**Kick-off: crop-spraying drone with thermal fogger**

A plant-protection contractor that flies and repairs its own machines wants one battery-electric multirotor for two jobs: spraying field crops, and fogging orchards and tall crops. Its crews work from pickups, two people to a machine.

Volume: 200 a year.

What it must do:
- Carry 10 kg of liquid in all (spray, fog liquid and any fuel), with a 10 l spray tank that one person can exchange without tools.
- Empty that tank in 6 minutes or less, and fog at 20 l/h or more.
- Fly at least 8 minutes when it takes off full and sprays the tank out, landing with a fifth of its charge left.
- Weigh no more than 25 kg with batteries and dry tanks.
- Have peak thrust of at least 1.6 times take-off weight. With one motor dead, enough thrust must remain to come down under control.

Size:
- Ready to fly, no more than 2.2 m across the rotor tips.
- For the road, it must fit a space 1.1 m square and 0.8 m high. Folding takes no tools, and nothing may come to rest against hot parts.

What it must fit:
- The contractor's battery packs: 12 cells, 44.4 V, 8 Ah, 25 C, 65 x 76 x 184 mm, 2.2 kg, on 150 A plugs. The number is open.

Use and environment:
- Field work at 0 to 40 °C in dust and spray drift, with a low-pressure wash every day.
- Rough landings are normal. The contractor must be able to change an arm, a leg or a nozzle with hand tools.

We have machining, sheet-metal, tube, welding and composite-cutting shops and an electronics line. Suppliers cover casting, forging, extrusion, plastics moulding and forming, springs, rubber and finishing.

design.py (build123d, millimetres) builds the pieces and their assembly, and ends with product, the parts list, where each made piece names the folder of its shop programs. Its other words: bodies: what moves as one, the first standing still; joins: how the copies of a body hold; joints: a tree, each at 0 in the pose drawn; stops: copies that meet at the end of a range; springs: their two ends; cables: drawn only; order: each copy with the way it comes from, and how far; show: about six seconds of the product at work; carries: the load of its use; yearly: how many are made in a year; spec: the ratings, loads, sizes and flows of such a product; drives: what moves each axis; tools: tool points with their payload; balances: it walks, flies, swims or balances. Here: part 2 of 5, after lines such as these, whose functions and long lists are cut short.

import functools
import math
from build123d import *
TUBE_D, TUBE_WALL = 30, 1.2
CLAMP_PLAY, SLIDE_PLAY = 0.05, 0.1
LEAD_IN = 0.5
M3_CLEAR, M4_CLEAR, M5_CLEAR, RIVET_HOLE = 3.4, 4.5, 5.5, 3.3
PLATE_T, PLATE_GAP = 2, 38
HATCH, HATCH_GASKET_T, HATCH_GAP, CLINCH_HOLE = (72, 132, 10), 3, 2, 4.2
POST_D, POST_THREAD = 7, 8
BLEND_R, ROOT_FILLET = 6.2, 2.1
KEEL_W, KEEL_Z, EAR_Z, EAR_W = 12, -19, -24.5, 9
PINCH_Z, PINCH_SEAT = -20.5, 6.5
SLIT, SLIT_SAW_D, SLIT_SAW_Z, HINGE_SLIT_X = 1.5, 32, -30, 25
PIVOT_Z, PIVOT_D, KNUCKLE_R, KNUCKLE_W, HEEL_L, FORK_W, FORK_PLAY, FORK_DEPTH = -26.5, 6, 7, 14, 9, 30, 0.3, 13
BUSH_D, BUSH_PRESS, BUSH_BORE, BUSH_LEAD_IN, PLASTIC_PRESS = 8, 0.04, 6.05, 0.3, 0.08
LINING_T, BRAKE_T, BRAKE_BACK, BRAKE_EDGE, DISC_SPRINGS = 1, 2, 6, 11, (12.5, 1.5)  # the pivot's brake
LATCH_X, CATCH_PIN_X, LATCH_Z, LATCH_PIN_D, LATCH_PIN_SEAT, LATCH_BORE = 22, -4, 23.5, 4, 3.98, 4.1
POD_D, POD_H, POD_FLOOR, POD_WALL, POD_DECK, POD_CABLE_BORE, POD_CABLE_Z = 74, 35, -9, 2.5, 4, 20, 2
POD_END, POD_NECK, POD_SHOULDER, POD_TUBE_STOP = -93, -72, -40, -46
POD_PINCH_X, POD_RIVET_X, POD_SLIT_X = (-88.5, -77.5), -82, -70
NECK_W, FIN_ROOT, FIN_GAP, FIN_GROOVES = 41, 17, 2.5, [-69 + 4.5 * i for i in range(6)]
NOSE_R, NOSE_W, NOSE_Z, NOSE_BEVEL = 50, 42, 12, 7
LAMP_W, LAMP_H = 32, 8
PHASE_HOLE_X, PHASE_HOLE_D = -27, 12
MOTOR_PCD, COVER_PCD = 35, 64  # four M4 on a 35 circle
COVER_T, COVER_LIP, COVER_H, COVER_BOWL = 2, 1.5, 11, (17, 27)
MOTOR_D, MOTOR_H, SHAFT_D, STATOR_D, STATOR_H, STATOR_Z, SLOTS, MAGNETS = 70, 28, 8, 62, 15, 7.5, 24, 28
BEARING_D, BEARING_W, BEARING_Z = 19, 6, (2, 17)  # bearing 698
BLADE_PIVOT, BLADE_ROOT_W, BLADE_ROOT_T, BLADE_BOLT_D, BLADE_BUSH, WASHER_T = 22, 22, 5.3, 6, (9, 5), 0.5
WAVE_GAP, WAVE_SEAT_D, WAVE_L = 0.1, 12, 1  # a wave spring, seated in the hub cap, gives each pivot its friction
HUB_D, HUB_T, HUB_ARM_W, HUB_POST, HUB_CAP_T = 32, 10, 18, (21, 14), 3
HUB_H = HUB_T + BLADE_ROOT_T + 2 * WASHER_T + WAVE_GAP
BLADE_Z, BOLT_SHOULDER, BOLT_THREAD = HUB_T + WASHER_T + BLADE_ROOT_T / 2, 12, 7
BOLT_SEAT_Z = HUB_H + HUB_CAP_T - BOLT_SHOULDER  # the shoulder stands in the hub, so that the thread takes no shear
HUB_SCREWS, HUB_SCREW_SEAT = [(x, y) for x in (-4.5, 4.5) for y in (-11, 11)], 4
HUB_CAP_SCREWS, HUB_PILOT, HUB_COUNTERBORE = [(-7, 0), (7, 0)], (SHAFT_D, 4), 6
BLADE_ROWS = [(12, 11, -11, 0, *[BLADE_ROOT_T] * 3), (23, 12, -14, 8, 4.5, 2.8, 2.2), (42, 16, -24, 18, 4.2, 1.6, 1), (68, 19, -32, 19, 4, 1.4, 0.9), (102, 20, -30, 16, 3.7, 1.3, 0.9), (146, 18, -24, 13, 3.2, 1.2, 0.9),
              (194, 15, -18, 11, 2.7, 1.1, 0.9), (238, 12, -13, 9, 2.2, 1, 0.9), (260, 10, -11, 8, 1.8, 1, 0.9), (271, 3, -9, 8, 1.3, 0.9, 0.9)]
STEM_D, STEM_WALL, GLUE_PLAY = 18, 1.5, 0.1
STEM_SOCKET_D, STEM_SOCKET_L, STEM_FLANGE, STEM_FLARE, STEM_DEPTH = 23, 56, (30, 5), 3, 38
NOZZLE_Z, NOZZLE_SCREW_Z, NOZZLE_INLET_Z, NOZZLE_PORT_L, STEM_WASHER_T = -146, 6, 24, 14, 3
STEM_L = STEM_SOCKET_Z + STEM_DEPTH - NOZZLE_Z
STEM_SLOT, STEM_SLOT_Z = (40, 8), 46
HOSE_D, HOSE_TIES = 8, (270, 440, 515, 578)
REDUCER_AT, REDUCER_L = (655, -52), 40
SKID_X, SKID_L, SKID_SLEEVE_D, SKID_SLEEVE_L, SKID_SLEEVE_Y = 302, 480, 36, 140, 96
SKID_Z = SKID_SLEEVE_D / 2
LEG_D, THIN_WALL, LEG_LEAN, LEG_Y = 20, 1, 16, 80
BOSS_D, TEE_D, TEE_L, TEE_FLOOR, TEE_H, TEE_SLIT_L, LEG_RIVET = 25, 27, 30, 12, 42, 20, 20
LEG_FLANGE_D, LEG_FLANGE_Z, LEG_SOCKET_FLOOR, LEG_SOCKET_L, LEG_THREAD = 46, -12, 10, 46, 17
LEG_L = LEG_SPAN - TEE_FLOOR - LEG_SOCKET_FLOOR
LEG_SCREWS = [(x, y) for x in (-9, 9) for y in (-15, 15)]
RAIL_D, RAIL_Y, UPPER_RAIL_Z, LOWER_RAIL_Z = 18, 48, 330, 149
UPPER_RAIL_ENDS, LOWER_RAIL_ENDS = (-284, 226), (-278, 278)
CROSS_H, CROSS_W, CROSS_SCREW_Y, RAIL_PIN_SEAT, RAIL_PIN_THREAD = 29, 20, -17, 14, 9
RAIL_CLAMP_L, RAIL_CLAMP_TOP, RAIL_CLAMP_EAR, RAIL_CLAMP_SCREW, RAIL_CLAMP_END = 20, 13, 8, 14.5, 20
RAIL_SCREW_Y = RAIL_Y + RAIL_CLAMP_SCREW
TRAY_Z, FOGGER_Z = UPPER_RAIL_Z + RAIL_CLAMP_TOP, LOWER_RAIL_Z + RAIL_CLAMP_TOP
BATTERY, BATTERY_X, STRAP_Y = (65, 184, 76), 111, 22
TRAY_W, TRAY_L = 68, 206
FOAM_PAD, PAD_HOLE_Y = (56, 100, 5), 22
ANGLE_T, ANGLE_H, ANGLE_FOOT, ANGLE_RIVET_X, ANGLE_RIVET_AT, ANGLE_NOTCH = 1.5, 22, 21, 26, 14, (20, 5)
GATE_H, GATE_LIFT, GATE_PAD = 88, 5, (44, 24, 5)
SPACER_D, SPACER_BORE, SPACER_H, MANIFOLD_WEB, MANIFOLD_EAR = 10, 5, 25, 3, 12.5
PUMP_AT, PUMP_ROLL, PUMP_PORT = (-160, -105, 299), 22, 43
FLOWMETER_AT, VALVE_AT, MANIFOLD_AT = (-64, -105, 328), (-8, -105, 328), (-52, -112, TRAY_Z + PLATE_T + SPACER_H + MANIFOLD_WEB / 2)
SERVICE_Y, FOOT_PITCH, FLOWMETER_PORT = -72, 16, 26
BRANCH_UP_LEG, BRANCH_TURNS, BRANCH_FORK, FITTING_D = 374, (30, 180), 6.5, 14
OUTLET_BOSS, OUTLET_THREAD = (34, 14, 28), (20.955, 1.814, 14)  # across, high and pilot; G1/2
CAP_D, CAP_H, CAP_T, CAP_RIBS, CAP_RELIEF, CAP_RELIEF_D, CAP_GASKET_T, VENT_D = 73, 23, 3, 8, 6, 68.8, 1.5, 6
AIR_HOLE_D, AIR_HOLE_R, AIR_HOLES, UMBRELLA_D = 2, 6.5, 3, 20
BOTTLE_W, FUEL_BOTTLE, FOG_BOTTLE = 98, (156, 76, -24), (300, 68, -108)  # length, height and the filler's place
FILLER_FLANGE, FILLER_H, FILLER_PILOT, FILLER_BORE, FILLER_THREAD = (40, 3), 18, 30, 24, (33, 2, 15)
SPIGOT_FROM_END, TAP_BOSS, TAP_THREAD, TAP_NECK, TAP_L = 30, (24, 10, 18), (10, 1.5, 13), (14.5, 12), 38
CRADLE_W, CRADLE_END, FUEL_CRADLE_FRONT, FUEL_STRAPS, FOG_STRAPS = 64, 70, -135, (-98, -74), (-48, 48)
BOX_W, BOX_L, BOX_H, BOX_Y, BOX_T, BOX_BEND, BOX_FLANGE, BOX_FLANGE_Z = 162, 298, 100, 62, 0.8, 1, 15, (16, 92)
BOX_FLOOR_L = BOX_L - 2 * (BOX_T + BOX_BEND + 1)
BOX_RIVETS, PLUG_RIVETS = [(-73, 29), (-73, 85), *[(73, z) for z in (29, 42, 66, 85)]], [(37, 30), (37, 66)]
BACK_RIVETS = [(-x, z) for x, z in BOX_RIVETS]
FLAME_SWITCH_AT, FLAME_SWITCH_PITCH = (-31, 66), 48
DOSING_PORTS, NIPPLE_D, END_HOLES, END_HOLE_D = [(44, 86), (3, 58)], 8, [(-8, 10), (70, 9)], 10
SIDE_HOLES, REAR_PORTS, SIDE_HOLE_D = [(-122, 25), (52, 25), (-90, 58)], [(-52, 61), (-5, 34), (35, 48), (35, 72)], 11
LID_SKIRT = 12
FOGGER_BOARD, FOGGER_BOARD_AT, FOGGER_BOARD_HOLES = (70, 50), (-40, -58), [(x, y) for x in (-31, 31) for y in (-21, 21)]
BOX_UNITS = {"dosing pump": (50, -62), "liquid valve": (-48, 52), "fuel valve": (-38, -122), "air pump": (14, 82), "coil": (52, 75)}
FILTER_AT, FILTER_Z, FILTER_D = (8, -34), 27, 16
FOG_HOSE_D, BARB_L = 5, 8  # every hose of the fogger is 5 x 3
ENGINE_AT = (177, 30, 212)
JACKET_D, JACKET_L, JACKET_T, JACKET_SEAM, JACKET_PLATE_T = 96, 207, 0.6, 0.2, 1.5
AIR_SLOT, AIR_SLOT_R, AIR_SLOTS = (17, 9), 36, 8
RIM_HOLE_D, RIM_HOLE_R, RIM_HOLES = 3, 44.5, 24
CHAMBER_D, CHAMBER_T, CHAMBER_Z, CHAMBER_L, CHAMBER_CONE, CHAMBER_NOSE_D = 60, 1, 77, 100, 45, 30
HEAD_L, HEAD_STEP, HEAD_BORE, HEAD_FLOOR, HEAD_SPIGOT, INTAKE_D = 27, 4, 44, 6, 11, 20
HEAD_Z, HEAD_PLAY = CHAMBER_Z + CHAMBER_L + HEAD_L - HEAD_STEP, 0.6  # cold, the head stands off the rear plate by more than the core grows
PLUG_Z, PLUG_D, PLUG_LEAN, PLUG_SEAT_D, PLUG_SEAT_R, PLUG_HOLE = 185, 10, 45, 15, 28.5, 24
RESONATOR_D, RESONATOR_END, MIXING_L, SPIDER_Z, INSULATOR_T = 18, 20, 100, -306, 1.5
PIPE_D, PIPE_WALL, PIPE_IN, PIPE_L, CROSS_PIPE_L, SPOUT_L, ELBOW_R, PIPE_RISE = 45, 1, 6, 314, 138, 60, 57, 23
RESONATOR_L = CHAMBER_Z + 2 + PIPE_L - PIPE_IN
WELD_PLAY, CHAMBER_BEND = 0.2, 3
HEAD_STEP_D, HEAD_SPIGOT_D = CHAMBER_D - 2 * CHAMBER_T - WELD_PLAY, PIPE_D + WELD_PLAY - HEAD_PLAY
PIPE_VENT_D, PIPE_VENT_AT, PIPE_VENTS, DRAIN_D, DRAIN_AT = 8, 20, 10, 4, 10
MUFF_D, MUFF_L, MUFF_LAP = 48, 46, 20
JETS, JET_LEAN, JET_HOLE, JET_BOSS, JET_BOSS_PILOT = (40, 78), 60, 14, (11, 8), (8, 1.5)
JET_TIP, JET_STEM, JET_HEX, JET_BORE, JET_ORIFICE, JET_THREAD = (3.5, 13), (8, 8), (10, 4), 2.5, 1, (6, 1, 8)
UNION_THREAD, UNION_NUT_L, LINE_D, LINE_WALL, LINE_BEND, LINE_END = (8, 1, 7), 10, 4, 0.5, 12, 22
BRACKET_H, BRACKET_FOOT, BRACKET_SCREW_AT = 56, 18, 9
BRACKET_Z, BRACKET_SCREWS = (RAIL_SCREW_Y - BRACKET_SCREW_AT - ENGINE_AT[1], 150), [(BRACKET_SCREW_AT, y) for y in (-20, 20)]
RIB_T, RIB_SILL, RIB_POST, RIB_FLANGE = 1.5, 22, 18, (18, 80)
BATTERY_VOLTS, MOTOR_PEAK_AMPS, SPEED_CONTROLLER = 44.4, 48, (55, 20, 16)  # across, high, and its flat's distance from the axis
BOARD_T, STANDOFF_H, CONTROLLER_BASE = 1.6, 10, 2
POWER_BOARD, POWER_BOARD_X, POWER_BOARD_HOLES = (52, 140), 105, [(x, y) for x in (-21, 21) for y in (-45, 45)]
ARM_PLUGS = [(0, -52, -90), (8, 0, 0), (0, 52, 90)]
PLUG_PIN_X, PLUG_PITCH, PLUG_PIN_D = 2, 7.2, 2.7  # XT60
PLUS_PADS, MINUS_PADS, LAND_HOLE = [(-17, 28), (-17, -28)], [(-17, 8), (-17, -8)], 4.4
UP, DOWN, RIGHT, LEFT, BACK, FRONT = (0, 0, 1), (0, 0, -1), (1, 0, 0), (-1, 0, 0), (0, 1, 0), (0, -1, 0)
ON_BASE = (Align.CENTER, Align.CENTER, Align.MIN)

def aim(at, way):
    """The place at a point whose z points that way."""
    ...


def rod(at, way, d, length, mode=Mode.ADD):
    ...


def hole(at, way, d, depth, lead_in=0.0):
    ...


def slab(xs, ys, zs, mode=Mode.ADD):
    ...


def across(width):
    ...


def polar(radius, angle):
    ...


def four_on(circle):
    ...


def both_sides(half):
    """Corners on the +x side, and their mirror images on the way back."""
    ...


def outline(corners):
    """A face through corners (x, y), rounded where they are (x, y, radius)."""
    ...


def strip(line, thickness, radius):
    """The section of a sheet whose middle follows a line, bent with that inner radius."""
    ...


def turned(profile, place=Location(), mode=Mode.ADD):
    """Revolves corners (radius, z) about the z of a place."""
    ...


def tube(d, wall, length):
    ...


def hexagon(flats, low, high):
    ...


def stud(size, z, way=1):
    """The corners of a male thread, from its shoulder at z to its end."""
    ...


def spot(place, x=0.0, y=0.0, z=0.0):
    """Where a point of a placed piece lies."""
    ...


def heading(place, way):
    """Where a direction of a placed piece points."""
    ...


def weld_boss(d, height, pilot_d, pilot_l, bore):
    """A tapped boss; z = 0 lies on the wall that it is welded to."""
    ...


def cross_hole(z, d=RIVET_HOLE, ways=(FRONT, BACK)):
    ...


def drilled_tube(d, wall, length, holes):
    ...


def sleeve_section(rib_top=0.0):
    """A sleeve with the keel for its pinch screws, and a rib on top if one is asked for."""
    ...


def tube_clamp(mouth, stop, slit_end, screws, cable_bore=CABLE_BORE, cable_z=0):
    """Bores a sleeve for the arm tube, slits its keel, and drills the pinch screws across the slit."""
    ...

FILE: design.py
def make_brake_plate():
    """Pressed with 1200 N, the two linings hold 3.8 N m against the 3 of the arm's weight, so an unlatched arm doesn't fall while they are clean. Oily, they can let it drop."""
    with BuildPart() as plate:
        with BuildSketch():
            Circle(KNUCKLE_R)
            Rectangle(BRAKE_BACK - SLIDE_PLAY, BRAKE_EDGE, align=(Align.MAX, Align.CENTER))
            split(bisect_by=Plane.YZ.offset(SLIDE_PLAY - BRAKE_BACK))
            Circle(PIVOT_D / 2 + SLIDE_PLAY, mode=Mode.SUBTRACT)
        extrude(amount=BRAKE_T)
    return plate.part


def make_hinge_bush():
    with BuildPart() as bush:
        Cylinder((BUSH_D + BUSH_PRESS) / 2, KNUCKLE_W, align=ON_BASE)
        chamfer(bush.edges().sort_by(Axis.Z)[-1], BUSH_LEAD_IN)
        Hole(BUSH_BORE / 2)
    return bush.part


# ---------------------------------------------------------------- motor pods and propellers

def pod_plan():
    with BuildSketch() as plan:
        Circle(NOSE_R)
        Rectangle(NOSE_R, NOSE_W, align=(Align.MIN, Align.CENTER), mode=Mode.INTERSECT)
        Circle(POD_D / 2)
        fillet([v for v in plan.vertices() if abs(abs(v.Y) - NOSE_W / 2) < 0.01], BLEND_R)
        x, y = polar(POD_D / 2, 107)
        Polygon((POD_SHOULDER, 27), (POD_SHOULDER, -27), (x, -y), (x, y), align=None)
    return plan.sketch


def pod_pocket():
    with BuildSketch() as pocket:
        Circle(POD_D / 2 - POD_WALL)
        with Locations(*four_on(COVER_PCD)):
            Circle(4, mode=Mode.SUBTRACT)
        fillet([v for v in pocket.vertices() if abs(math.hypot(v.X, v.Y) - POD_D / 2 + POD_WALL) < 0.01 and abs(v.Y) > 1], BLEND_R)
    return pocket.sketch


def make_motor_mount():
    with BuildPart() as mount:
        extrude(Plane.XY.offset(POD_FLOOR) * pod_plan(), POD_H / 2 - POD_FLOOR)
        with BuildPart(mode=Mode.SUBTRACT):  # the nose lies lower than the motor's seat
            turned([(POD_D / 2, NOSE_Z), (NOSE_R - NOSE_BEVEL, NOSE_Z), (NOSE_R + 1, NOSE_Z - NOSE_BEVEL - 1), (NOSE_R + 1, POD_H), (POD_D / 2, POD_H)], Rot(0, 0, 180))
            slab((0, POD_D), across(2 * POD_D), across(2 * POD_H), Mode.INTERSECT)
        with BuildSketch(Plane.YZ.offset(POD_NECK)):
            RectangleRounded(NECK_W, POD_H, 11)
        extrude(amount=POD_SHOULDER - POD_NECK)
        extrude(Plane.YZ.offset(POD_END) * sleeve_section(), POD_NECK - POD_END)
        with Locations(*[(x + FIN_GAP / 2, side * (FIN_ROOT + 5)) for x in FIN_GROOVES for side in (1, -1)]):
            Box(FIN_GAP, 10, POD_H, mode=Mode.SUBTRACT)
        extrude(Plane.XY.offset(POD_FLOOR) * pod_pocket(), POD_H / 2 - POD_DECK - POD_FLOOR, mode=Mode.SUBTRACT)
        slab((0, POD_D), across(LAMP_W), (POD_FLOOR, POD_FLOOR + LAMP_H), Mode.SUBTRACT)
        tube_clamp(POD_END, POD_TUBE_STOP, POD_SLIT_X, POD_PINCH_X, POD_CABLE_BORE, POD_CABLE_Z)
        hole((POD_RIVET_X, 0, 0), UP, RIVET_HOLE, POD_H)
        hole((PHASE_HOLE_X, 0, POD_H / 2), DOWN, PHASE_HOLE_D, POD_DECK)
        with Locations(*four_on(MOTOR_PCD)):
            Hole(M4_CLEAR / 2)
        for x, y in four_on(COVER_PCD):
            hole((x, y, POD_FLOOR), UP, 2.5, POST_THREAD + 2)
            hole((x, y, POD_FLOOR), UP, 3, POST_THREAD)
    return mount.part


def make_pod_cover():
    """z = 0 lies against the mount. Its ring centres it between the screw bosses; the middle hole takes the stem socket's screw, or drains."""
    with BuildPart() as cover:
        extrude(pod_plan(), -COVER_T)
        r, (foot, brim) = COVER_PCD / 2 - 4.2, COVER_BOWL
        turned([(0, -COVER_H), (foot, -COVER_H), (brim, -COVER_T), (r, 0), (r - 0.3, COVER_LIP), (0, COVER_LIP)])
        turned([(0, COVER_T - COVER_H), (foot - 0.8, COVER_T - COVER_H), (r - 1.6, 0), (r - 1.4, COVER_LIP), (0, COVER_LIP)], mode=Mode.SUBTRACT)
        with Locations(*four_on(COVER_PCD)):
            Hole(M3_CLEAR / 2)
        Hole(M5_CLEAR / 2)
    return cover.part


def make_hub():
    with BuildPart() as hub:
        with BuildSketch() as plan:
            Circle(HUB_D / 2)
            SlotCenterToCenter(2 * BLADE_PIVOT, HUB_ARM_W)
            fillet([v for v in plan.vertices() if abs(v.X) < HUB_D / 2 and abs(v.Y) > 1], 4.2)
        extrude(amount=HUB_T)
        Box(*HUB_POST, HUB_H, align=ON_BASE)
        hole((0, 0, 0), UP, *HUB_PILOT, LEAD_IN)
        for x, y in HUB_SCREWS:
            hole((x, y, 0), UP, M3_CLEAR, HUB_T)
            hole((x, y, HUB_SCREW_SEAT), UP, HUB_COUNTERBORE, HUB_T)
        for x in across(2 * BLADE_PIVOT):
            hole((x, 0, 0), UP, 5, HUB_T)
            hole((x, 0, BOLT_SEAT_Z), UP, BLADE_BOLT_D, HUB_T)
        for x, y in HUB_CAP_SCREWS:
            hole((x, y, HUB_H), DOWN, 2.5, POST_THREAD + 2)
            hole((x, y, HUB_H), DOWN, 3, POST_THREAD)
    return hub.part


def make_hub_cap():
    with BuildPart() as cap:
        with BuildSketch():
            SlotCenterToCenter(2 * BLADE_PIVOT, HUB_ARM_W)
            with GridLocations(2 * BLADE_PIVOT, 0, 2, 1):
                Circle(BLADE_BOLT_D / 2, mode=Mode.SUBTRACT)
            with Locations(*HUB_CAP_SCREWS):
                Circle(M3_CLEAR / 2, mode=Mode.SUBTRACT)
        extrude(amount=HUB_CAP_T)
        for x in across(2 * BLADE_PIVOT):
            hole((x, 0, 0), UP, WAVE_SEAT_D, WAVE_L - WAVE_GAP)
    return cap.part


def airfoil(x, lead, trail, pitch, thickness, nose, tail):
    """A cambered section across the blade."""
    def point(share, lift):
        y = lead + (trail - lead) * share
        return x, y, y * math.tan(math.radians(pitch)) + lift

    swell = thickness - (nose + tail) / 2
    upper = [point(0, nose / 2), point(0.1, nose / 2 + 1.3 * swell), point(0.55, tail / 2 + 1.1 * swell), point(1, tail / 2)]
    lower = [point(1, -tail / 2), point(0.55, -tail / 2), point(0.1, -nose / 2 - 0.2 * swell), point(0, -nose / 2)]
    return Face(Wire([Edge.make_bezier(*upper), Edge.make_line(upper[-1], lower[0]), Edge.make_bezier(*lower), Edge.make_line(lower[-1], upper[0])]))


def make_ccw_blade():
    """Paired by weight within 0.1 g, and balanced on their hub."""
    with BuildPart() as blade:
        loft([airfoil(*row) for row in BLADE_ROWS])
        r, end = BLADE_ROOT_W / 2, BLADE_ROWS[0][0]
        extrude(outline([(end, -r), (end, r), (-r, r, r), (-r, -r, r)]), BLADE_ROOT_T / 2, both=True)
        Hole(BLADE_BUSH[0] / 2, BLADE_ROOT_T)
    return blade.part


def make_cw_blade():
    with BuildPart() as blade:
        add(make_ccw_blade())
        mirror(about=Plane.XZ, mode=Mode.REPLACE)
    return blade.part


def make_stem_socket():
    with BuildPart() as socket:
        r, (flange_d, flange_h) = STEM_SOCKET_D / 2, STEM_FLANGE
        turned([(0, 0), (r - LEAD_IN, 0), (r, LEAD_IN), (r, STEM_SOCKET_L - flange_h - STEM_FLARE), (flange_d / 2, STEM_SOCKET_L - flange_h), (flange_d / 2, STEM_SOCKET_L), (0, STEM_SOCKET_L)])
        hole((0, 0, 0), UP, STEM_D + GLUE_PLAY, STEM_DEPTH)
        Hole(2.5)
    return socket.part


def make_stem_washer():
    """Backs the cover's floor against the socket's flange"""
    return tube(STEM_FLANGE[0], (STEM_FLANGE[0] - M5_CLEAR) / 2, STEM_WASHER_T)


def make_stem():
    with BuildPart() as stem:
        add(tube(STEM_D, STEM_WALL, STEM_L))
        with BuildSketch(Plane.YZ):  # the hose goes in here
            with Locations((0, STEM_SLOT_Z)):
                SlotOverall(*STEM_SLOT, rotation=90)
        extrude(amount=-STEM_D, mode=Mode.SUBTRACT)
        hole((0, -STEM_D / 2, NOZZLE_SCREW_Z), BACK, M3_CLEAR, STEM_D)
    return stem.part


# ---------------------------------------------------------------- landing gear, rails and trays

def rail_holes(z, start):
    """Where a rail crosses its two legs."""
    return [wall for x in across(2 * (SKID_X - (z - SKID_Z) * math.tan(math.radians(LEG_LEAN)))) for wall in cross_hole(x - start)]


LEG_TUBE_HOLES = cross_hole(LEG_RIVET) + cross_hole(LEG_L - LEG_RIVET)
SKID_HOLES = [wall for y in across(2 * LEG_Y) for wall in cross_hole(SKID_L / 2 + y, ways=(LEFT, RIGHT))]
UPPER_RAIL_HOLES, LOWER_RAIL_HOLES = rail_holes(UPPER_RAIL_Z, UPPER_RAIL_ENDS[0]), rail_holes(LOWER_RAIL_Z, LOWER_RAIL_ENDS[0])


def make_leg():
    return drilled_tube(LEG_D, THIN_WALL, LEG_L, LEG_TUBE_HOLES)


def make_skid():
    return drilled_tube(LEG_D, THIN_WALL, SKID_L, SKID_HOLES)


def make_skid_sleeve():
    return tube(SKID_SLEEVE_D, (SKID_SLEEVE_D - LEG_D) / 2, SKID_SLEEVE_L)


def make_upper_rail():
    return drilled_tube(RAIL_D, THIN_WALL, UPPER_RAIL_ENDS[1] - UPPER_RAIL_ENDS[0], UPPER_RAIL_HOLES)


def make_lower_rail():
    return drilled_tube(RAIL_D, THIN_WALL, LOWER_RAIL_ENDS[1] - LOWER_RAIL_ENDS[0], LOWER_RAIL_HOLES)


def make_leg_socket():
    """z runs up the leg; the slanted face through the origin lies against the lower plate."""
    with BuildPart() as socket:
        seat = Rot(0, LEG_LEAN, 0)
        turned([(0, -LEG_SOCKET_L), (BOSS_D / 2, -LEG_SOCKET_L), (BOSS_D / 2, LEG_FLANGE_Z), (LEG_FLANGE_D / 2, LEG_FLANGE_Z), (LEG_FLANGE_D / 2, 10), (0, 10)])
        split(bisect_by=Plane(seat), keep=Keep.BOTTOM)
        hole((0, 0, -LEG_SOCKET_L), UP, LEG_D + GLUE_PLAY, LEG_SOCKET_L - LEG_SOCKET_FLOOR, LEAD_IN)
        hole((0, -BOSS_D / 2, -LEG_SOCKET_FLOOR - LEG_RIVET), BACK, RIVET_HOLE, BOSS_D)
        for x, y in LEG_SCREWS:
            hole(spot(seat, x, y), heading(seat, DOWN), 4, LEG_THREAD)
    return socket.part


def make_skid_tee():
    """Stays on its skid. A bolt through the leg draws its slit boss shut, so that either can be changed."""
    with BuildPart() as tee:
        r = TEE_D / 2
        extrude(Plane.XZ * outline(both_sides([(r, -r, r), (r, r)])), TEE_L / 2, both=True)
        rod((0, 0, r), UP, BOSS_D, TEE_H - r)
        hole((0, 0, TEE_H), DOWN, LEG_D + CLAMP_PLAY, TEE_H - TEE_FLOOR, LEAD_IN)
        for side in (1, -1):
            hole((0, side * TEE_L / 2, 0), (0, -side, 0), LEG_D + GLUE_PLAY, TEE_L / 2, LEAD_IN)
        hole((0, -BOSS_D / 2, TEE_FLOOR + LEG_RIVET), BACK, RIVET_HOLE, BOSS_D)
        hole((-r, 0, 0), RIGHT, RIVET_HOLE, TEE_D)
        slab(across(BOSS_D), across(SLIT), (TEE_H - TEE_SLIT_L, TEE_H), Mode.SUBTRACT)
    return tee.part


def make_cross_clamp():
    """Pinches a leg, along z, and a level rail beside it. The rail's screw passes through the rail, and so sets the legs' spread."""
    with BuildPart() as clamp:
        reach, r = LEG_Y - RAIL_Y, CROSS_H / 2
        with BuildSketch() as plan:
            Circle(BOSS_D / 2)
            Rectangle(CROSS_W, reach + r, align=(Align.CENTER, Align.MIN))
            Rectangle(KEEL_W, 5 - CROSS_SCREW_Y, align=(Align.CENTER, Align.MAX))
            fillet([v for v in plan.vertices() if abs(math.hypot(v.X, v.Y) - BOSS_D / 2) < 0.01 and abs(v.Y) > 1], 5.3)
        extrude(amount=r, both=True)
        extrude(Plane.YZ * outline([(-reach, -r), (reach + r, -r, r), (reach + r, r, r), (-reach, r)]), BOSS_D, both=True, mode=Mode.INTERSECT)
        hole((0, 0, -r), UP, LEG_D + CLAMP_PLAY, CROSS_H, LEAD_IN)
        rail = Pos(0, reach, 0) * Rot(0, LEG_LEAN, 0)
        hole(spot(rail, -CROSS_W), heading(rail, RIGHT), RAIL_D + CLAMP_PLAY, 2 * CROSS_W)
        slab(across(CROSS_W), [reach + y for y in across(SLIT)], (0, r), Mode.SUBTRACT)
        hole((0, reach + RAIL_PIN_SEAT, 0), BACK, PINCH_SEAT, r)
        hole((0, reach, 0), BACK, M3_CLEAR, r)
        hole((0, reach, 0), FRONT, 2.5, RAIL_D / 2 + RAIL_PIN_THREAD + 2)
        hole((0, reach, 0), FRONT, 3, RAIL_D / 2 + RAIL_PIN_THREAD)
        slab(across(SLIT), (-reach, 0), across(CROSS_H), Mode.SUBTRACT)
        hole((0, CROSS_SCREW_Y, 0), RIGHT, M3_CLEAR, KEEL_W)
        hole((0, CROSS_SCREW_Y, 0), LEFT, 3, KEEL_W)
    return clamp.part


def make_mirrored_cross_clamp():
    with BuildPart() as clamp:
        add(make_cross_clamp())
        mirror(about=Plane.XZ, mode=Mode.REPLACE)
    return clamp.part


def make_rail_clamp():
    """The screw that holds the load on it also draws its slit shut."""
    with BuildPart() as clamp:
        r, end = RAIL_D / 2 + 3, RAIL_CLAMP_END
        with BuildSketch(Plane.YZ):
            add(outline([(-r, -r, r), (5, -r, 6), (10, -RAIL_CLAMP_EAR, 2), (end, -RAIL_CLAMP_EAR, 1), (end, RAIL_CLAMP_TOP, 1), (-r, RAIL_CLAMP_TOP, 8)]))
            Circle((RAIL_D + SLIDE_PLAY) / 2, mode=Mode.SUBTRACT)
            Rectangle(end, SLIT, align=(Align.MIN, Align.CENTER), mode=Mode.SUBTRACT)
        extrude(amount=RAIL_CLAMP_L / 2, both=True)
        hole((0, RAIL_CLAMP_SCREW, 0), UP, M4_CLEAR, RAIL_CLAMP_TOP)
        hole((0, RAIL_CLAMP_SCREW, 0), DOWN, 4, RAIL_CLAMP_EAR)
    return clamp.part


ANGLE_HOLES = [(x, ANGLE_RIVET_AT - TRAY_L / 2) for x in across(2 * ANGLE_RIVET_X)]
MANIFOLD_HOLE = (MANIFOLD_AT[0] + MANIFOLD_EAR, MANIFOLD_AT[1] + MANIFOLD_EAR)
SERVICE_HOLES = [(at[0] + x, SERVICE_Y) for at in (PUMP_AT, FLOWMETER_AT, VALVE_AT) for x in across(FOOT_PITCH)]


def tray(plan, own_holes=()):
    with BuildPart() as piece:
        extrude(outline(plan), PLATE_T)
        for places, d in (([(0, y) for y in across(2 * RAIL_SCREW_Y)], M4_CLEAR), *own_holes):
            with Locations(*places):
                Hole(d / 2)
    return piece.part


def make_right_tray():
    return tray(both_sides([(TRAY_W / 2, -TRAY_L / 2, 2), (TRAY_W / 2, TRAY_L / 2, 8)]), [(ANGLE_HOLES, RIVET_HOLE)])


def make_left_tray():
    """Its cross bar carries the pump, the flowmeter and the valve, and a tongue the manifold."""
    w, l, front, back = TRAY_W / 2, TRAY_L / 2, SERVICE_Y - 11, SERVICE_Y + 24
    left, right = PUMP_AT[0] + BATTERY_X - FOOT_PITCH, VALVE_AT[0] + BATTERY_X + FOOT_PITCH
    ear_x, ear_y = MANIFOLD_HOLE[0] + BATTERY_X, MANIFOLD_HOLE[1]
    tongue = [(ear_x - 7, front, 4), (ear_x - 7, ear_y - 7, 7), (ear_x + 7, ear_y - 7, 7), (ear_x + 7, front, 4)]
    plan = [(w, -l, 2), (w, front, 4), *tongue, (right, front, 4), (right, back, 4), (w, back, 4), (w, l, 8), (-w, l, 8), (-w, back, 4), (left, back, 4), (left, front, 4), (-w, front, 4), (-w, -l, 2)]
    return tray(plan, [(ANGLE_HOLES, RIVET_HOLE), ([(x + BATTERY_X, y) for x, y in SERVICE_HOLES], M3_CLEAR), ([(ear_x, ear_y)], M4_CLEAR)])


def make_fuel_cradle():
    return tray(both_sides([(CRADLE_W / 2, y, 10) for y in (FUEL_CRADLE_FRONT, CRADLE_END)]))


def make_fog_cradle():
    return tray(both_sides([(CRADLE_W / 2, y, 10) for y in (-CRADLE_END, CRADLE_END)]))


def make_cradle_spacer():
    return tube(SPACER_D, (SPACER_D - SPACER_BORE) / 2, SPACER_H)


def make_foam_pad():
    with BuildPart() as pad:
        with BuildSketch():
            RectangleRounded(*FOAM_PAD[:2], 5)
            with Locations((0, PAD_HOLE_Y)):
                Circle(6, mode=Mode.SUBTRACT)  # clears a screw head under the fuel bottle
        extrude(amount=FOAM_PAD[2])
    return pad.part


def make_gate_pad():
    """The pack's front stop, between the rivet heads"""
    with BuildPart() as pad:
        with BuildSketch():
            RectangleRounded(*GATE_PAD[:2], 3)
        extrude(amount=GATE_PAD[2])
    return pad.part


def make_gate_angle():
    """The origin is the middle of its outer corner."""
    with BuildPart() as angle:
        m = ANGLE_T / 2
        extrude(Plane.YZ * strip([(ANGLE_FOOT, m), (m, m), (m, ANGLE_H)], ANGLE_T, ANGLE_T), TRAY_W / 2, both=True)
        slab(across(ANGLE_NOTCH[0]), (0, ANGLE_T), (ANGLE_H - ANGLE_NOTCH[1], ANGLE_H), Mode.SUBTRACT)
        for x in across(2 * ANGLE_RIVET_X):
            hole((x, ANGLE_RIVET_AT, 0), UP, RIVET_HOLE, ANGLE_T)
            hole((x, 0, ANGLE_RIVET_AT), BACK, RIVET_HOLE, ANGLE_T)
    return angle.part


def make_battery_gate():
    with BuildPart() as gate:
        w = TRAY_W / 2
        with BuildSketch():
            add(outline(both_sides([(w, 0, 2), (w, 34, 3), (14, 55, 4), (14, 62, 4), (25, GATE_H - 8, 3), (w, GATE_H - 8, 2), (w, GATE_H, 2), (18, GATE_H, 3), (5, 66, 3)])))
            add(outline(both_sides([(21, 27, 2.5), (0, 49, 3)])), mode=Mode.SUBTRACT)
            with Locations((0, 57)):
                SlotOverall(11, 5, mode=Mode.SUBTRACT)
            with Locations(*[(x, ANGLE_RIVET_AT - GATE_LIFT) for x in across(2 * ANGLE_RIVET_X)]):
                Circle(RIVET_HOLE / 2, mode=Mode.SUBTRACT)
        extrude(amount=PLATE_T)
    return gate.part


# ---------------------------------------------------------------- fogger

BOX_CLAMP_X = 68
BOX_RAIL_HOLES = [(x, y - BOX_Y) for y in across(2 * RAIL_SCREW_Y) for x in across(2 * BOX_CLAMP_X)]
BOX_UNIT_HOLES = [(x + step, y) for x, y in BOX_UNITS.values() for step in across(FOOT_PITCH)] + [FILTER_AT]
BOX_RIB_HOLES = [(x, ENGINE_AT[1] - BOX_Y + BRACKET_Z[1] + BRACKET_SCREW_AT) for x in across(2 * BOX_CLAMP_X)]
BOX_BOARD_HOLES = [(FOGGER_BOARD_AT[0] + x, FOGGER_BOARD_AT[1] + y) for x, y in FOGGER_BOARD_HOLES]
BOX_BRACKET_HOLES = [(ENGINE_AT[1] - BOX_Y + z + along, ENGINE_AT[2] - FOGGER_Z + up) for z in BRACKET_Z for along, up in BRACKET_SCREWS]
BRACKET_REACH = ENGINE_AT[0] - BOX_W / 2


def make_fogger_box():
    with BuildPart() as box:
        w, l, m = (BOX_W - BOX_T) / 2, (BOX_L - BOX_T) / 2, BOX_T / 2
        extrude(Plane.XZ * strip([(-w, BOX_H), (-w, m), (w, m), (w, BOX_H)], BOX_T, BOX_BEND), BOX_FLOOR_L / 2, both=True)
        for side in (1, -1):
            edge = side * (BOX_W / 2 - BOX_FLANGE)
            extrude(Plane.XY.offset(BOX_FLANGE_Z[0]) * strip([(edge, -l), (side * w, -l), (side * w, l), (edge, l)], BOX_T, BOX_BEND), BOX_FLANGE_Z[1] - BOX_FLANGE_Z[0])
        for places, d in ((BOX_RAIL_HOLES + BOX_RIB_HOLES, M4_CLEAR), (BOX_UNIT_HOLES + BOX_BOARD_HOLES, M3_CLEAR)):
            with Locations(*places):
                Hole(d / 2, 2 * BOX_T)
        for x, z in BOX_RIVETS:
            hole((x, -BOX_L / 2, z), BACK, RIVET_HOLE, BOX_L)
        for places, way, d in ((BOX_BRACKET_HOLES, RIGHT, M4_CLEAR), (SIDE_HOLES, LEFT, SIDE_HOLE_D)):
            for y, z in places:
                hole((0, y, z), way, d, BOX_W)
    return box.part


RIB_WALL_X = BOX_T - BOX_W / 2
RIB_X = -RIB_WALL_X - 2 * RIB_T
RIB_WEB = [(-RIB_X, 2 * RIB_T), (RIB_X, 2 * RIB_T), (RIB_X, RIB_SILL, 4), (RIB_POST - RIB_X, RIB_SILL, 12), (RIB_POST - RIB_X, RIB_FLANGE[1], 4), (-RIB_X, RIB_FLANGE[1])]
RIB_SCREWS = [z - BOX_T for _, z in BOX_BRACKET_HOLES[:2]]


def make_box_rib():
    """Stands behind each engine bracket, and leads its load past the thin wall into the floor and the rails"""
    with BuildPart() as rib:
        m = RIB_T / 2
        extrude(outline(RIB_WEB), RIB_T)
        extrude(Plane.YZ * strip([(RIB_SILL / 2, m), (m, m), (m, BRACKET_FOOT)], RIB_T, RIB_T), RIB_X, both=True)
        extrude(Plane.XZ.offset(-RIB_FLANGE[1]) * strip([(RIB_POST / 2 - RIB_X, m), (RIB_WALL_X + m, m), (RIB_WALL_X + m, BRACKET_FOOT)], RIB_T, RIB_T), RIB_FLANGE[1] - RIB_FLANGE[0])
        for x in across(2 * BOX_CLAMP_X):
            hole((x, 0, BRACKET_SCREW_AT), BACK, M4_CLEAR, RIB_T)
        for y in RIB_SCREWS:
            hole((RIB_WALL_X, y, BRACKET_SCREW_AT), RIGHT, M4_CLEAR, RIB_T)
    return rib.part


FLAME_SWITCH_HOLES = [(FLAME_SWITCH_AT[0] + x, FLAME_SWITCH_AT[1]) for x in across(FLAME_SWITCH_PITCH)]


def box_end(*own_holes):
    with BuildPart() as end:
        with BuildSketch():
            RectangleRounded(BOX_W, BOX_H, 2, align=(Align.CENTER, Align.MIN))
            for places, size in (([(0, LID_STUD_Z)], RIVET_HOLE), (END_HOLES, END_HOLE_D), *own_holes):
                with Locations(*places):
                    Circle(size / 2, mode=Mode.SUBTRACT)
        extrude(amount=BOX_T)
    return end.part


def make_box_front():
    return box_end((BOX_RIVETS + PLUG_RIVETS, RIVET_HOLE), (DOSING_PORTS, NIPPLE_D + 0.2), (FLAME_SWITCH_HOLES, M3_CLEAR))


def make_box_back():
    return box_end((BACK_RIVETS, RIVET_HOLE), (REAR_PORTS, SIDE_HOLE_D))


LID_W, LID_L = BOX_W + 2 * (BOX_T + BOX_BEND), BOX_L + 2 * BOX_T


def make_box_lid():
    with BuildPart() as lid:
        w, m = (LID_W - BOX_T) / 2, BOX_T / 2
        extrude(Plane.XZ * strip([(-w, BOX_T - LID_SKIRT), (-w, m), (w, m), (w, BOX_T - LID_SKIRT)], BOX_T, BOX_BEND), LID_L / 2, both=True)
    return lid.part


def make_jacket():
    """Rolled from sheet, with the plug's hole at +x and the welded seam opposite."""
    with BuildPart() as jacket:
        add(tube(JACKET_D, JACKET_T, JACKET_L))
        slab((-JACKET_D, 0), across(JACKET_SEAM), (0, JACKET_L), Mode.SUBTRACT)
        hole((0, 0, PLUG_Z), RIGHT, PLUG_HOLE, JACKET_D)
    return jacket.part


def make_jacket_plate():
    with BuildPart() as plate:
        with BuildSketch():
            Circle(JACKET_D / 2)
            Circle((PIPE_D + WELD_PLAY) / 2, mode=Mode.SUBTRACT)
            with PolarLocations(AIR_SLOT_R, AIR_SLOTS):
                SlotOverall(*AIR_SLOT, rotation=90, mode=Mode.SUBTRACT)
            with PolarLocations(RIM_HOLE_R, RIM_HOLES):
                Circle(RIM_HOLE_D / 2, mode=Mode.SUBTRACT)
        extrude(amount=JACKET_PLATE_T)
    return plate.part


def make_jacket_bracket():
    """Its saddle lies round the jacket's axis, z; its foot is bolted to the box."""
    with BuildPart() as bracket:
        m = JACKET_PLATE_T / 2
        extrude(Plane.XZ * strip([(m - BRACKET_REACH, BRACKET_FOOT), (m - BRACKET_REACH, m), (0, m)], JACKET_PLATE_T, JACKET_PLATE_T), BRACKET_H / 2, both=True)
        Hole((JACKET_D + WELD_PLAY) / 2)
        for z, y in BRACKET_SCREWS:
            hole((-BRACKET_REACH, y, z), RIGHT, M4_CLEAR, JACKET_PLATE_T)
    return bracket.part


CHAMBER_INSIDE = [(CHAMBER_NOSE_D / 2, 0), (CHAMBER_D / 2 - CHAMBER_T, CHAMBER_CONE), (CHAMBER_D / 2 - CHAMBER_T, CHAMBER_L)]


def make_chamber():
    """Cooled by the air that the exhaust draws through the jacket."""
    with BuildPart() as chamber:
        m, (nose, shoulder, rim) = CHAMBER_T / 2, CHAMBER_INSIDE
        revolve(Plane.XZ * strip([((RESONATOR_D + WELD_PLAY) / 2, -m), (nose[0] + m, -m), (shoulder[0] + m, shoulder[1]), (rim[0] + m, rim[1])], CHAMBER_T, CHAMBER_BEND), Axis.Z)
    return chamber.part

def make_chamber_head():
    """z = 0 is its shoulder; the spigot slides in the rear jacket plate as the core grows with heat. Tapped M20 x 1.5 for the carburettor and M10 x 1 for the spark plug."""
    with BuildPart() as head:
        step, spigot = HEAD_STEP_D / 2, HEAD_SPIGOT_D / 2
        turned([(0, -HEAD_L), (step, -HEAD_L), (step, HEAD_STEP - HEAD_L), (CHAMBER_D / 2, HEAD_STEP - HEAD_L), (CHAMBER_D / 2, 0), (spigot, 0), (spigot, HEAD_SPIGOT), (0, HEAD_SPIGOT)])
        hole((0, 0, -HEAD_L), UP, HEAD_BORE, HEAD_L - HEAD_FLOOR)
        Hole(INTAKE_D / 2)
        hole((0, 0, PLUG_Z - HEAD_Z), RIGHT, PLUG_D, CHAMBER_D)
        hole((PLUG_SEAT_R, 0, PLUG_Z - HEAD_Z), RIGHT, PLUG_SEAT_D, 5)
    return head.part


def make_resonator():
    """Follows the first elbow; with the mixing tube and the 0.24 l chamber it is tuned to about 100 Hz."""
    with BuildPart() as resonator:
        with BuildLine(Plane.XZ) as line:
            FilletPolyline((0, -RESONATOR_L), (0, ELBOW_R), (ELBOW_R + RESONATOR_END, ELBOW_R), radius=ELBOW_R)
        with BuildSketch(Plane.XY.offset(-RESONATOR_L)):
            Circle(RESONATOR_D / 2)
            Circle(RESONATOR_D / 2 - PIPE_WALL, mode=Mode.SUBTRACT)
        sweep(path=line.wire())
    return resonator.part


def make_spider():
    """Centres the resonator in the fog pipe's mouth. One leg is welded to the pipe: from there the hot core grows backward, away from the jets."""
    with BuildPart() as spider:
        with BuildSketch():
            Circle(PIPE_D / 2 - PIPE_WALL - 0.2)
            Circle((RESONATOR_D + WELD_PLAY) / 2, mode=Mode.SUBTRACT)
            with PolarLocations(40, 3):
                Circle(26, mode=Mode.SUBTRACT)
        extrude(amount=JACKET_PLATE_T)
    return spider.part


JET_WAY, SPIGOT_L, MUFF_WALL = (*polar(1, JET_LEAN), 0), MUFF_L - MUFF_LAP, (MUFF_D - PIPE_D - WELD_PLAY) / 2
FOG_PIPE_HOLES = cross_hole(DRAIN_AT, DRAIN_D, [BACK]) + cross_hole(PIPE_L - PIPE_VENT_AT, PIPE_VENT_D, [(*polar(1, 90 + 360 / PIPE_VENTS * i), 0) for i in range(PIPE_VENTS)])
CROSS_PIPE_HOLES = [(z, JET_WAY, JET_HOLE) for z in JETS]
MIXING_HOLES = [(z - RESONATOR_END, JET_WAY, JET_BOSS_PILOT[0] + WELD_PLAY) for z in JETS]


def make_fog_pipe():
    return drilled_tube(PIPE_D, PIPE_WALL, PIPE_L, FOG_PIPE_HOLES)


def make_cross_pipe():
    """Its holes leave the jets room to move as the resonator grows with heat."""
    return drilled_tube(PIPE_D, PIPE_WALL, CROSS_PIPE_L - SPIGOT_L, CROSS_PIPE_HOLES)


def make_mixing_tube():
    """The resonator's last length, in which the exhaust tears the liquid off the jets' tips"""
    return drilled_tube(RESONATOR_D, PIPE_WALL, MIXING_L, MIXING_HOLES)


def make_pipe_muff():
    """The spout plugs into it; with the spout off, a scraper reaches straight into the mixing tube."""
    return tube(MUFF_D, MUFF_WALL, MUFF_L)


def make_spout_spigot():
    return tube(PIPE_D, PIPE_WALL, SPIGOT_L)


def make_spout():
    return tube(PIPE_D, PIPE_WALL, SPOUT_L)


def make_jet_boss():
    return weld_boss(*JET_BOSS, *JET_BOSS_PILOT, JET_THREAD[0])


JET_UNION_Z = JET_STEM[1] + JET_HEX[1]
JET_TOP, JET_BORE_Z = JET_UNION_Z + UNION_THREAD[2], 1 - JET_THREAD[2]


def make_dosing_jet():
    """Screws into its boss at z = 0, with its tip half way to the middle of the exhaust."""
    with BuildPart() as jet:
        (tip_d, tip_l), (stem_d, stem_l) = JET_TIP, JET_STEM
        turned([(0, -tip_l), (tip_d / 2, -tip_l), (tip_d / 2, -JET_THREAD[2]), *stud(JET_THREAD, 0, -1)[::-1], (stem_d / 2, 0), (stem_d / 2, JET_UNION_Z), *stud(UNION_THREAD, JET_UNION_Z), (0, JET_TOP)])
        hexagon(JET_HEX[0], stem_l, JET_UNION_Z)
        hole((0, 0, JET_BORE_Z), UP, JET_BORE, JET_TOP - JET_BORE_Z)
        Hole(JET_ORIFICE / 2)
    return jet.part


def dosing_run(i):
    """The corners of a dosing line, from the nose of its nipple to the top of its jet."""
    nose, jet = Vector(spot(NIPPLES[i], z=NIPPLE_NOSE)), DOSING_JETS[1 - i]
    return [Vector(), Vector(FRONT) * LINE_END, *[Vector(spot(jet, z=z)) - nose for z in (JET_TOP + LINE_END, JET_TOP)]]


def dosing_line(i):
    """Stainless tube. The flares at its ends, which the union nuts draw onto nipple and jet, are left out"""
    with BuildPart() as line:
        with BuildLine() as run:
            FilletPolyline(*dosing_run(i), radius=LINE_BEND)
        with BuildSketch(Plane.XZ):
            Circle(LINE_D / 2)
            Circle(LINE_D / 2 - LINE_WALL, mode=Mode.SUBTRACT)
        sweep(path=run.wire())
    return line.part


def make_upper_dosing_line():
    return dosing_line(0)


def make_lower_dosing_line():
    return dosing_line(1)


# ---------------------------------------------------------------- circuit boards, bare

def bare_board(size, holes):
    with BuildPart() as board:
        Box(*size, BOARD_T, align=ON_BASE)
        with Locations(*holes):
            Hole(1.6)
    return board.part


def make_power_board():
    with BuildPart() as board:
        add(bare_board(POWER_BOARD, POWER_BOARD_HOLES))
        with Locations(*PLUS_PADS, *MINUS_PADS):
            Hole(LAND_HOLE / 2)
        with Locations(*[Pos(x, y) * Rot(0, 0, angle) * Pos(PLUG_PIN_X, side) for x, y, angle in ARM_PLUGS for side in across(PLUG_PITCH)]):
            Hole(PLUG_PIN_D / 2)
    return board.part


def make_fogger_board():
    return bare_board(FOGGER_BOARD, FOGGER_BOARD_HOLES)


# ---------------------------------------------------------------- bought parts

@functools.cache
def make_cap_screw(d, length):
    """ISO 4762."""
    head, key = {3: (5.5, 2.5), 4: (7, 3)}[d]
    with BuildPart() as screw:
        turned([(0, -length), (d / 2, -length), (d / 2, 0), (head / 2, 0), (head / 2, d), (0, d)])
        with BuildSketch(Plane.XY.offset(d)):
            RegularPolygon(key / 2, 6, major_radius=False)
        extrude(amount=-d / 2, mode=Mode.SUBTRACT)
    return screw.part


@functools.cache
def make_button_screw(d, length):
    """ISO 7380."""
    head, high, key = 1.9 * d, 0.55 * d, {3: 2, 4: 2.5, 5: 3}[d]
    with BuildPart() as screw:
        turned([(0, -length), (d / 2, -length), (d / 2, 0), (head / 2, 0), (0.46 * head, 0.45 * high), (0.24 * head, high), (0, high)])
        with BuildSketch(Plane.XY.offset(high)):
            RegularPolygon(key / 2, 6, major_radius=False)
        extrude(amount=-0.7 * high, mode=Mode.SUBTRACT)
    return screw.part


@functools.cache
def make_lock_nut(d):
    """ISO 10511."""
    flats = {3: 5.5, 4: 7, 5: 8}[d]
    with BuildPart() as nut:
        with BuildSketch():
            RegularPolygon(flats / 2, 6, major_radius=False)
        extrude(amount=0.8 * d)
        Cylinder(0.47 * flats, d + 1, align=ON_BASE)
        Hole(d / 2)
    return nut.part


@functools.cache
def make_rivet(grip):
    """A blind rivet of 3.2, as set."""
    with BuildPart() as rivet:
        turned([(0, 1.3), (1.6, 1.2), (3.25, 0.4), (3.25, 0), (1.6, 0), (1.6, -grip), (2.3, -grip - 0.3), (1.7, -grip - 3.2), (0, -grip - 3.2)])
    return rivet.part


def make_blade_bolt():
    shoulder, end = BOLT_SHOULDER, BOLT_SHOULDER + BOLT_THREAD
    with BuildPart() as bolt:
        r = BLADE_BOLT_D / 2 - 0.02
        turned([(0, -end), (2.5, -end), (2.5, -shoulder), (r, -shoulder), (r, 0), (6.5, 0), (6.5, 1.5), (5.5, 2.5), (0, 2.5)])
        with BuildSketch(Plane.XY.offset(2.5)):
            RegularPolygon(1.5, 6, major_radius=False)
        extrude(amount=-2, mode=Mode.SUBTRACT)
    return bolt.part


def make_blade_bush():
    d, length = BLADE_BUSH
    return tube(d + PLASTIC_PRESS, (d + PLASTIC_PRESS - BLADE_BOLT_D - CLAMP_PLAY) / 2, length)


def make_dowel(length):
    with BuildPart() as dowel:
        Cylinder(LATCH_PIN_D / 2, length, align=ON_BASE)
        chamfer(dowel.edges().filter_by(GeomType.CIRCLE), 0.4)
    return dowel.part


def make_clinch_nut():
    with BuildPart() as nut:
        turned([(1.5, -0.9), (CLINCH_HOLE / 2, -0.9), (CLINCH_HOLE / 2, 0), (3.15, 0), (3.15, 1.5), (1.5, 1.5)])
    return nut.part


def make_standoff():
    with BuildPart() as standoff:
        with BuildSketch():
            RegularPolygon(2.75, 6, major_radius=False)
            Circle(1.5, mode=Mode.SUBTRACT)
        extrude(amount=STANDOFF_H)
    return standoff.part


def make_grommet(d, panel):
    with BuildPart() as grommet:
        r, lip = d / 2, 1.2
        turned([(r - 1.5, -lip), (r + lip, -lip), (r + lip, 0), (r, 0), (r, panel), (r + lip, panel), (r + lip, panel + lip), (r - 1.5, panel + lip)])
    return grommet.part


def make_motor_base():
    with BuildPart() as base:
        r, (low, high) = BEARING_D / 2, BEARING_Z
        turned([(r, 0), (MOTOR_D / 2, 0), (MOTOR_D / 2, 3.5), (21, 3.5), (21, STATOR_Z), (13, STATOR_Z), (13, high + BEARING_W), (r, high + BEARING_W), (r, high), (r - 1, high), (r - 1, low + BEARING_W), (r, low + BEARING_W)])
        for x, y in four_on(MOTOR_PCD):
            hole((x, y, 0), UP, 4, 7)
        hole((PHASE_HOLE_X, 0, 0), UP, PHASE_HOLE_D - 2, 4)
    return base.part


def make_stator():
    with BuildPart() as stator:
        with BuildSketch(Plane.XY.offset(STATOR_Z)):
            Circle(21)
            Circle(13, mode=Mode.SUBTRACT)
            with PolarLocations(STATOR_D / 2 - 5.5, SLOTS):
                Rectangle(11, 2.6)
        extrude(amount=STATOR_H)
        with Locations((0, 0, STATOR_Z + STATOR_H / 2)), PolarLocations(26, SLOTS):
            Box(7, 5.4, STATOR_H + 4)  # coils
    return stator.part


def make_motor_bearing():
    return tube(BEARING_D, (BEARING_D - SHAFT_D) / 2, BEARING_W)


def make_motor_bell():
    """With its magnets, its shaft and the collar under the lower bearing."""
    with BuildPart() as bell:
        r, shaft, seat = MOTOR_D / 2, SHAFT_D / 2 - 0.01, BEARING_Z[1] + BEARING_W + 0.05
        turned([(0, 0.5), (5.5, 0.5), (5.5, BEARING_Z[0] - 0.05), (shaft, BEARING_Z[0] - 0.05), (shaft, seat), (5.5, seat), (5.5, 25.5), (r - 4, 25.5), (r - 1.6, 24), (r - 1.6, 4.5), (r, 4.5),
                (r, MOTOR_H - 3), (r - 3, MOTOR_H - 1), (HUB_D / 2 + 1, MOTOR_H), (shaft, MOTOR_H), (shaft, MOTOR_H + 3), (0, MOTOR_H + 3)])
        with Locations((0, 0, STATOR_Z + STATOR_H / 2)), PolarLocations(STATOR_D / 2 + 1.6, MAGNETS):
            Box(2.2, 5.6, STATOR_H)
        for x, y in HUB_SCREWS:
            rod((x, y, MOTOR_H - 1), DOWN, 6, 3.5)
            hole((x, y, MOTOR_H), DOWN, 3, 4.5)
    return bell.part


def make_speed_controller():
    """The motor's screws hold its base against the mount's deck, z = 0; its leads leave by the flat"""
    with BuildPart() as controller:
        d, height, flat = SPEED_CONTROLLER
        rod((0, 0, 0), DOWN, d, height)
        split(bisect_by=Plane.YZ.offset(-flat))
        for x, y in four_on(MOTOR_PCD):
            hole((x, y, 0), DOWN, M4_CLEAR, height)
            hole((x, y, -CONTROLLER_BASE), DOWN, 8, height)
    return controller.part


def make_cable_bush(d, length):
    """Lines a bore by which wires pass through the motor mount."""
    with BuildPart() as bush:
        r, bore = (d + PLASTIC_PRESS) / 2, d / 2 - 1
        turned([(bore, -1, 0.5), (bore + 2, -1), (bore + 2, 0), (r, 0), (r, length, 0.4), (bore, length, 0.5)])
    return bush.part


def make_lamp():
    with BuildPart() as lamp:
        Cylinder(NOSE_R + 1, LAMP_H, align=ON_BASE)
        slab((POD_D / 2 - 2, POD_D), across(LAMP_W - 0.2), (0, LAMP_H), Mode.INTERSECT)
    return lamp.part


def make_nozzle_body():
    """z = 0 lies against the stem's end. The anti-drip valve points outward."""
    with BuildPart() as body:
        turned([(0, NOZZLE_INLET_Z), (7.45, NOZZLE_INLET_Z), (7.45, 0), (10.5, 0), (10.5, -4), (8.5, -5), (8.5, -29), (12, -32), (12, -35), (8, -35), (8, -46), (0, -46)])
        turned([(0, 0), (8, 0), (8, 9), (11, 11), (11, 16), (13.5, 16), (13.5, 28), (8.5, 31), (8, 41, 2), (0, 41)], aim((0, 0, -17), RIGHT))
        with Locations(aim((22, 0, -17), RIGHT)), PolarLocations(13.5, 8):
            Box(3, 3, 11)
        hole((0, 0, NOZZLE_INLET_Z), DOWN, 3, 70)
        hole((0, 0, NOZZLE_INLET_Z), DOWN, 6, NOZZLE_PORT_L)
        for side in (1, -1):
            hole((0, side * 2.5, NOZZLE_SCREW_Z), (0, side, 0), 3, 6)
    return body.part


def make_nozzle_cap():
    with BuildPart() as cap:
        turned([(0, -35), (13, -35), (13, -50, 3), (9, -56), (8, -61), (0, -61)])
        extrude(Plane.YZ * outline(both_sides([(16.5, -35, 1), (16.5, -52, 3), (9, -60)])), 1.5, both=True)
        hole((0, 0, -35), DOWN, 16, 11)
        hole((0, 0, -35), DOWN, 1.5, 30)
    return cap.part


def cable_tie(big_d, small_d, drop):
    """Round a tube along x and something smaller that lies so far under it."""
    with BuildPart() as tie:
        with BuildSketch(Plane.YZ):
            for grow, mode in ((1, Mode.ADD), (0, Mode.SUBTRACT)):
                big, small = big_d / 2 + grow, small_d / 2 + grow
                x, y = polar(1, -math.degrees(math.asin((big - small) / drop)))
                Circle(big, mode=mode)
                with Locations((0, -drop)):
                    Circle(small, mode=mode)
                add(outline(both_sides([(small * x, small * y - drop), (big * x, big * y)])), mode=mode)
        extrude(amount=1.8, both=True)
        slab(across(5), across(5), (-drop - small - 5, -drop - small - 0.2))
    return tie.part


def make_hose_tie():
    return cable_tie(TUBE_D, HOSE_D + 0.6, (TUBE_D + HOSE_D) / 2 + 0.3)


def make_branch_tie():
    return cable_tie(LEG_D, FITTING_D, BRANCH_OFFSET + BRANCH_FORK)


def band(corners, width):
    """A strap 1 thick round corners (x, z, radius) on the +x side."""
    with BuildPart() as strap:
        with BuildSketch(Plane.XZ):
            inside = outline(both_sides(corners))
            add(inside)
            offset(amount=1)
            add(inside, mode=Mode.SUBTRACT)
        extrude(amount=width / 2, both=True)
    return strap.part


def make_battery_strap():
    return band([(TRAY_W / 2, -PLATE_T - FOAM_PAD[2]), (TRAY_W / 2, 0), (BATTERY[0] / 2, BATTERY[2], 4)], 20)


def make_bottle_strap(height):
    return band([(CRADLE_W / 2, -PLATE_T - FOAM_PAD[2]), (BOTTLE_W / 2, 10, 12), (BOTTLE_W / 2, height, 16)], 7.6)


def push_fitting(ports, d=FITTING_D):
    """A push-in fitting's body; each port is (from, way, length)."""
    with BuildPart() as body:
        for at, way, length in ports:
            turned([(0, -2), (d / 2 - 2, -2), (d / 2 - 2, length - 15), (d / 2, length - 13), (d / 2, length - 3), (0, length - 3)], aim(at, way))
    return body.part


REDUCER_PORTS = [((0, 0, 0), way, REDUCER_L / 2) for way in (UP, DOWN)]
MANIFOLD_PORTS = [((0, 0, 0), way, 21) for way in (RIGHT, LEFT, BACK, FRONT)]
BRANCH_PORTS = [((0, 0, 0), DOWN, 22), ((0, -BRANCH_FORK, 0), UP, 22), ((0, BRANCH_FORK, 0), UP, 22)]
BRANCH_OFFSET = (LEG_D + FITTING_D) / 2 + BRANCH_FORK


def make_reducer():
    return push_fitting(REDUCER_PORTS)


def make_manifold():
    with BuildPart() as manifold:
        add(push_fitting(MANIFOLD_PORTS))
        end = MANIFOLD_EAR + 5
        extrude(outline([(0, 0), (end, 0), (end, end, 5), (0, end)]), MANIFOLD_WEB / 2, both=True)
        with Locations((MANIFOLD_EAR, MANIFOLD_EAR)):
            Hole(M4_CLEAR / 2)
    return manifold.part


def make_branch():
    return push_fitting(BRANCH_PORTS)


def make_collar(hose=HOSE_D):
    """The release ring of a push-in port."""
    return tube(hose + 4.6, 2.2, 3)


def tube_plug(d, length, head):
    with BuildPart() as plug:
        shank = d / 2 - THIN_WALL + PLUG_GRIP / 2
        turned([(0, -length), (shank, -length), (shank, 0), (d / 2, 0), (d / 2, head, head / 2), (0, head)])
    return plug.part


def make_skid_plug():
    return tube_plug(LEG_D, 12, 4)


def make_rail_plug():
    """Keeps spray out of a rail and covers its sawn edge"""
    return tube_plug(RAIL_D, 8, 2)


def make_cap_vent():
    """Its skirt covers the air holes from inside: it lets air in as the tank drains, and no liquid out."""
    with BuildPart() as vent:
        turned([(0, -CAP_T - 1.5), (UMBRELLA_D / 2, -CAP_T - 0.4), (UMBRELLA_D / 2, -CAP_T), (VENT_D / 2, -CAP_T), (VENT_D / 2, 0), (VENT_D / 2 + 0.6, 0), (VENT_D / 2 - 1, 2), (0, 2)])
    return vent.part


def make_strainer():
    """z = 0 lies against the tank's outlet."""
    with BuildPart() as strainer:
        r, top = OUTLET_THREAD[0] / 2, OUTLET_THREAD[2] - 2
        turned([(4, -36), (6, -36), (6, -24), (15, -20), (15, 0), (r, 0), (r, top), (7, top), (7, -18), (4, -20)])
    return strainer.part


def make_bottle_cap():
    """z = 0 lies on the filler's rim."""
    with BuildPart() as cap:
        r = FILLER_THREAD[0] / 2
        turned([(r, -13), (20, -13), (19.5, 3, 2), (0, 3), (0, 0), (r, 0)])
        with Locations((0, 0, -6.5)), PolarLocations(19.5, 12):
            Box(2, 2, 13)
    return cap.part


def barb(tip, way):
    """A spigot for 5 x 3 hose, from its tip back that way."""
    turned([(0, 0), (1.4, 0), (2, 3), (1.6, 3), (1.6, BARB_L), (0, BARB_L)], aim(tip, way))


def make_bottle_tap():
    """z = 0 lies against the bottle's boss."""
    with BuildPart() as tap:
        r, top, (neck_d, neck_l) = TAP_THREAD[0] / 2, TAP_THREAD[2] - 2, TAP_NECK
        turned([(0, BARB_L - TAP_L), (6, BARB_L - TAP_L), (6, -neck_l - 5), (neck_d / 2, -neck_l - 4), (neck_d / 2, -2), (11, -2), (11, 0), (r, 0), (r, top), (0, top)])
        barb((0, 0, -TAP_L), UP)
        rod((0, -4, -neck_l - 12), FRONT, 9, 6)
        slab(across(18), (-13, -10), (-neck_l - 15, -neck_l - 9))
        Hole(1.1)
    return tap.part


def hanger(at):
    """The foot by which a unit that lies there is screwed under the left tray."""
    y, top = SERVICE_Y - at[1], TRAY_Z - at[2]
    slab(across(FOOT_PITCH + 8), (8, y + 6), (min(top - 9, 15), top))
    for x in across(FOOT_PITCH):
        hole((x, y, top), DOWN, 3, 8)


def make_pump():
    """The origin is the middle of its head; the pressure switch points forward and the motor back."""
    with BuildPart() as pump:
        turned([(0, -90), (21, -90, 3), (21, -22), (28, -18), (28, -10), (31, -10), (31, 8), (27, 14), (22, 16), (21, 38, 3), (0, 38)], aim((0, 0, 0), FRONT))
        with Locations(aim((0, 0, 0), FRONT)):
            with PolarLocations(30, 6):
                Cylinder(5, 22)
            with Locations((0, 0, 38)), PolarLocations(14, 3):
                Cylinder(2.5, 3)
        roll = Rot(0, -PUMP_ROLL, 0)
        rod(spot(roll, 3 - PUMP_PORT), heading(roll, RIGHT), 16, 2 * (PUMP_PORT - 3))
        hanger(PUMP_AT)
    return pump.part
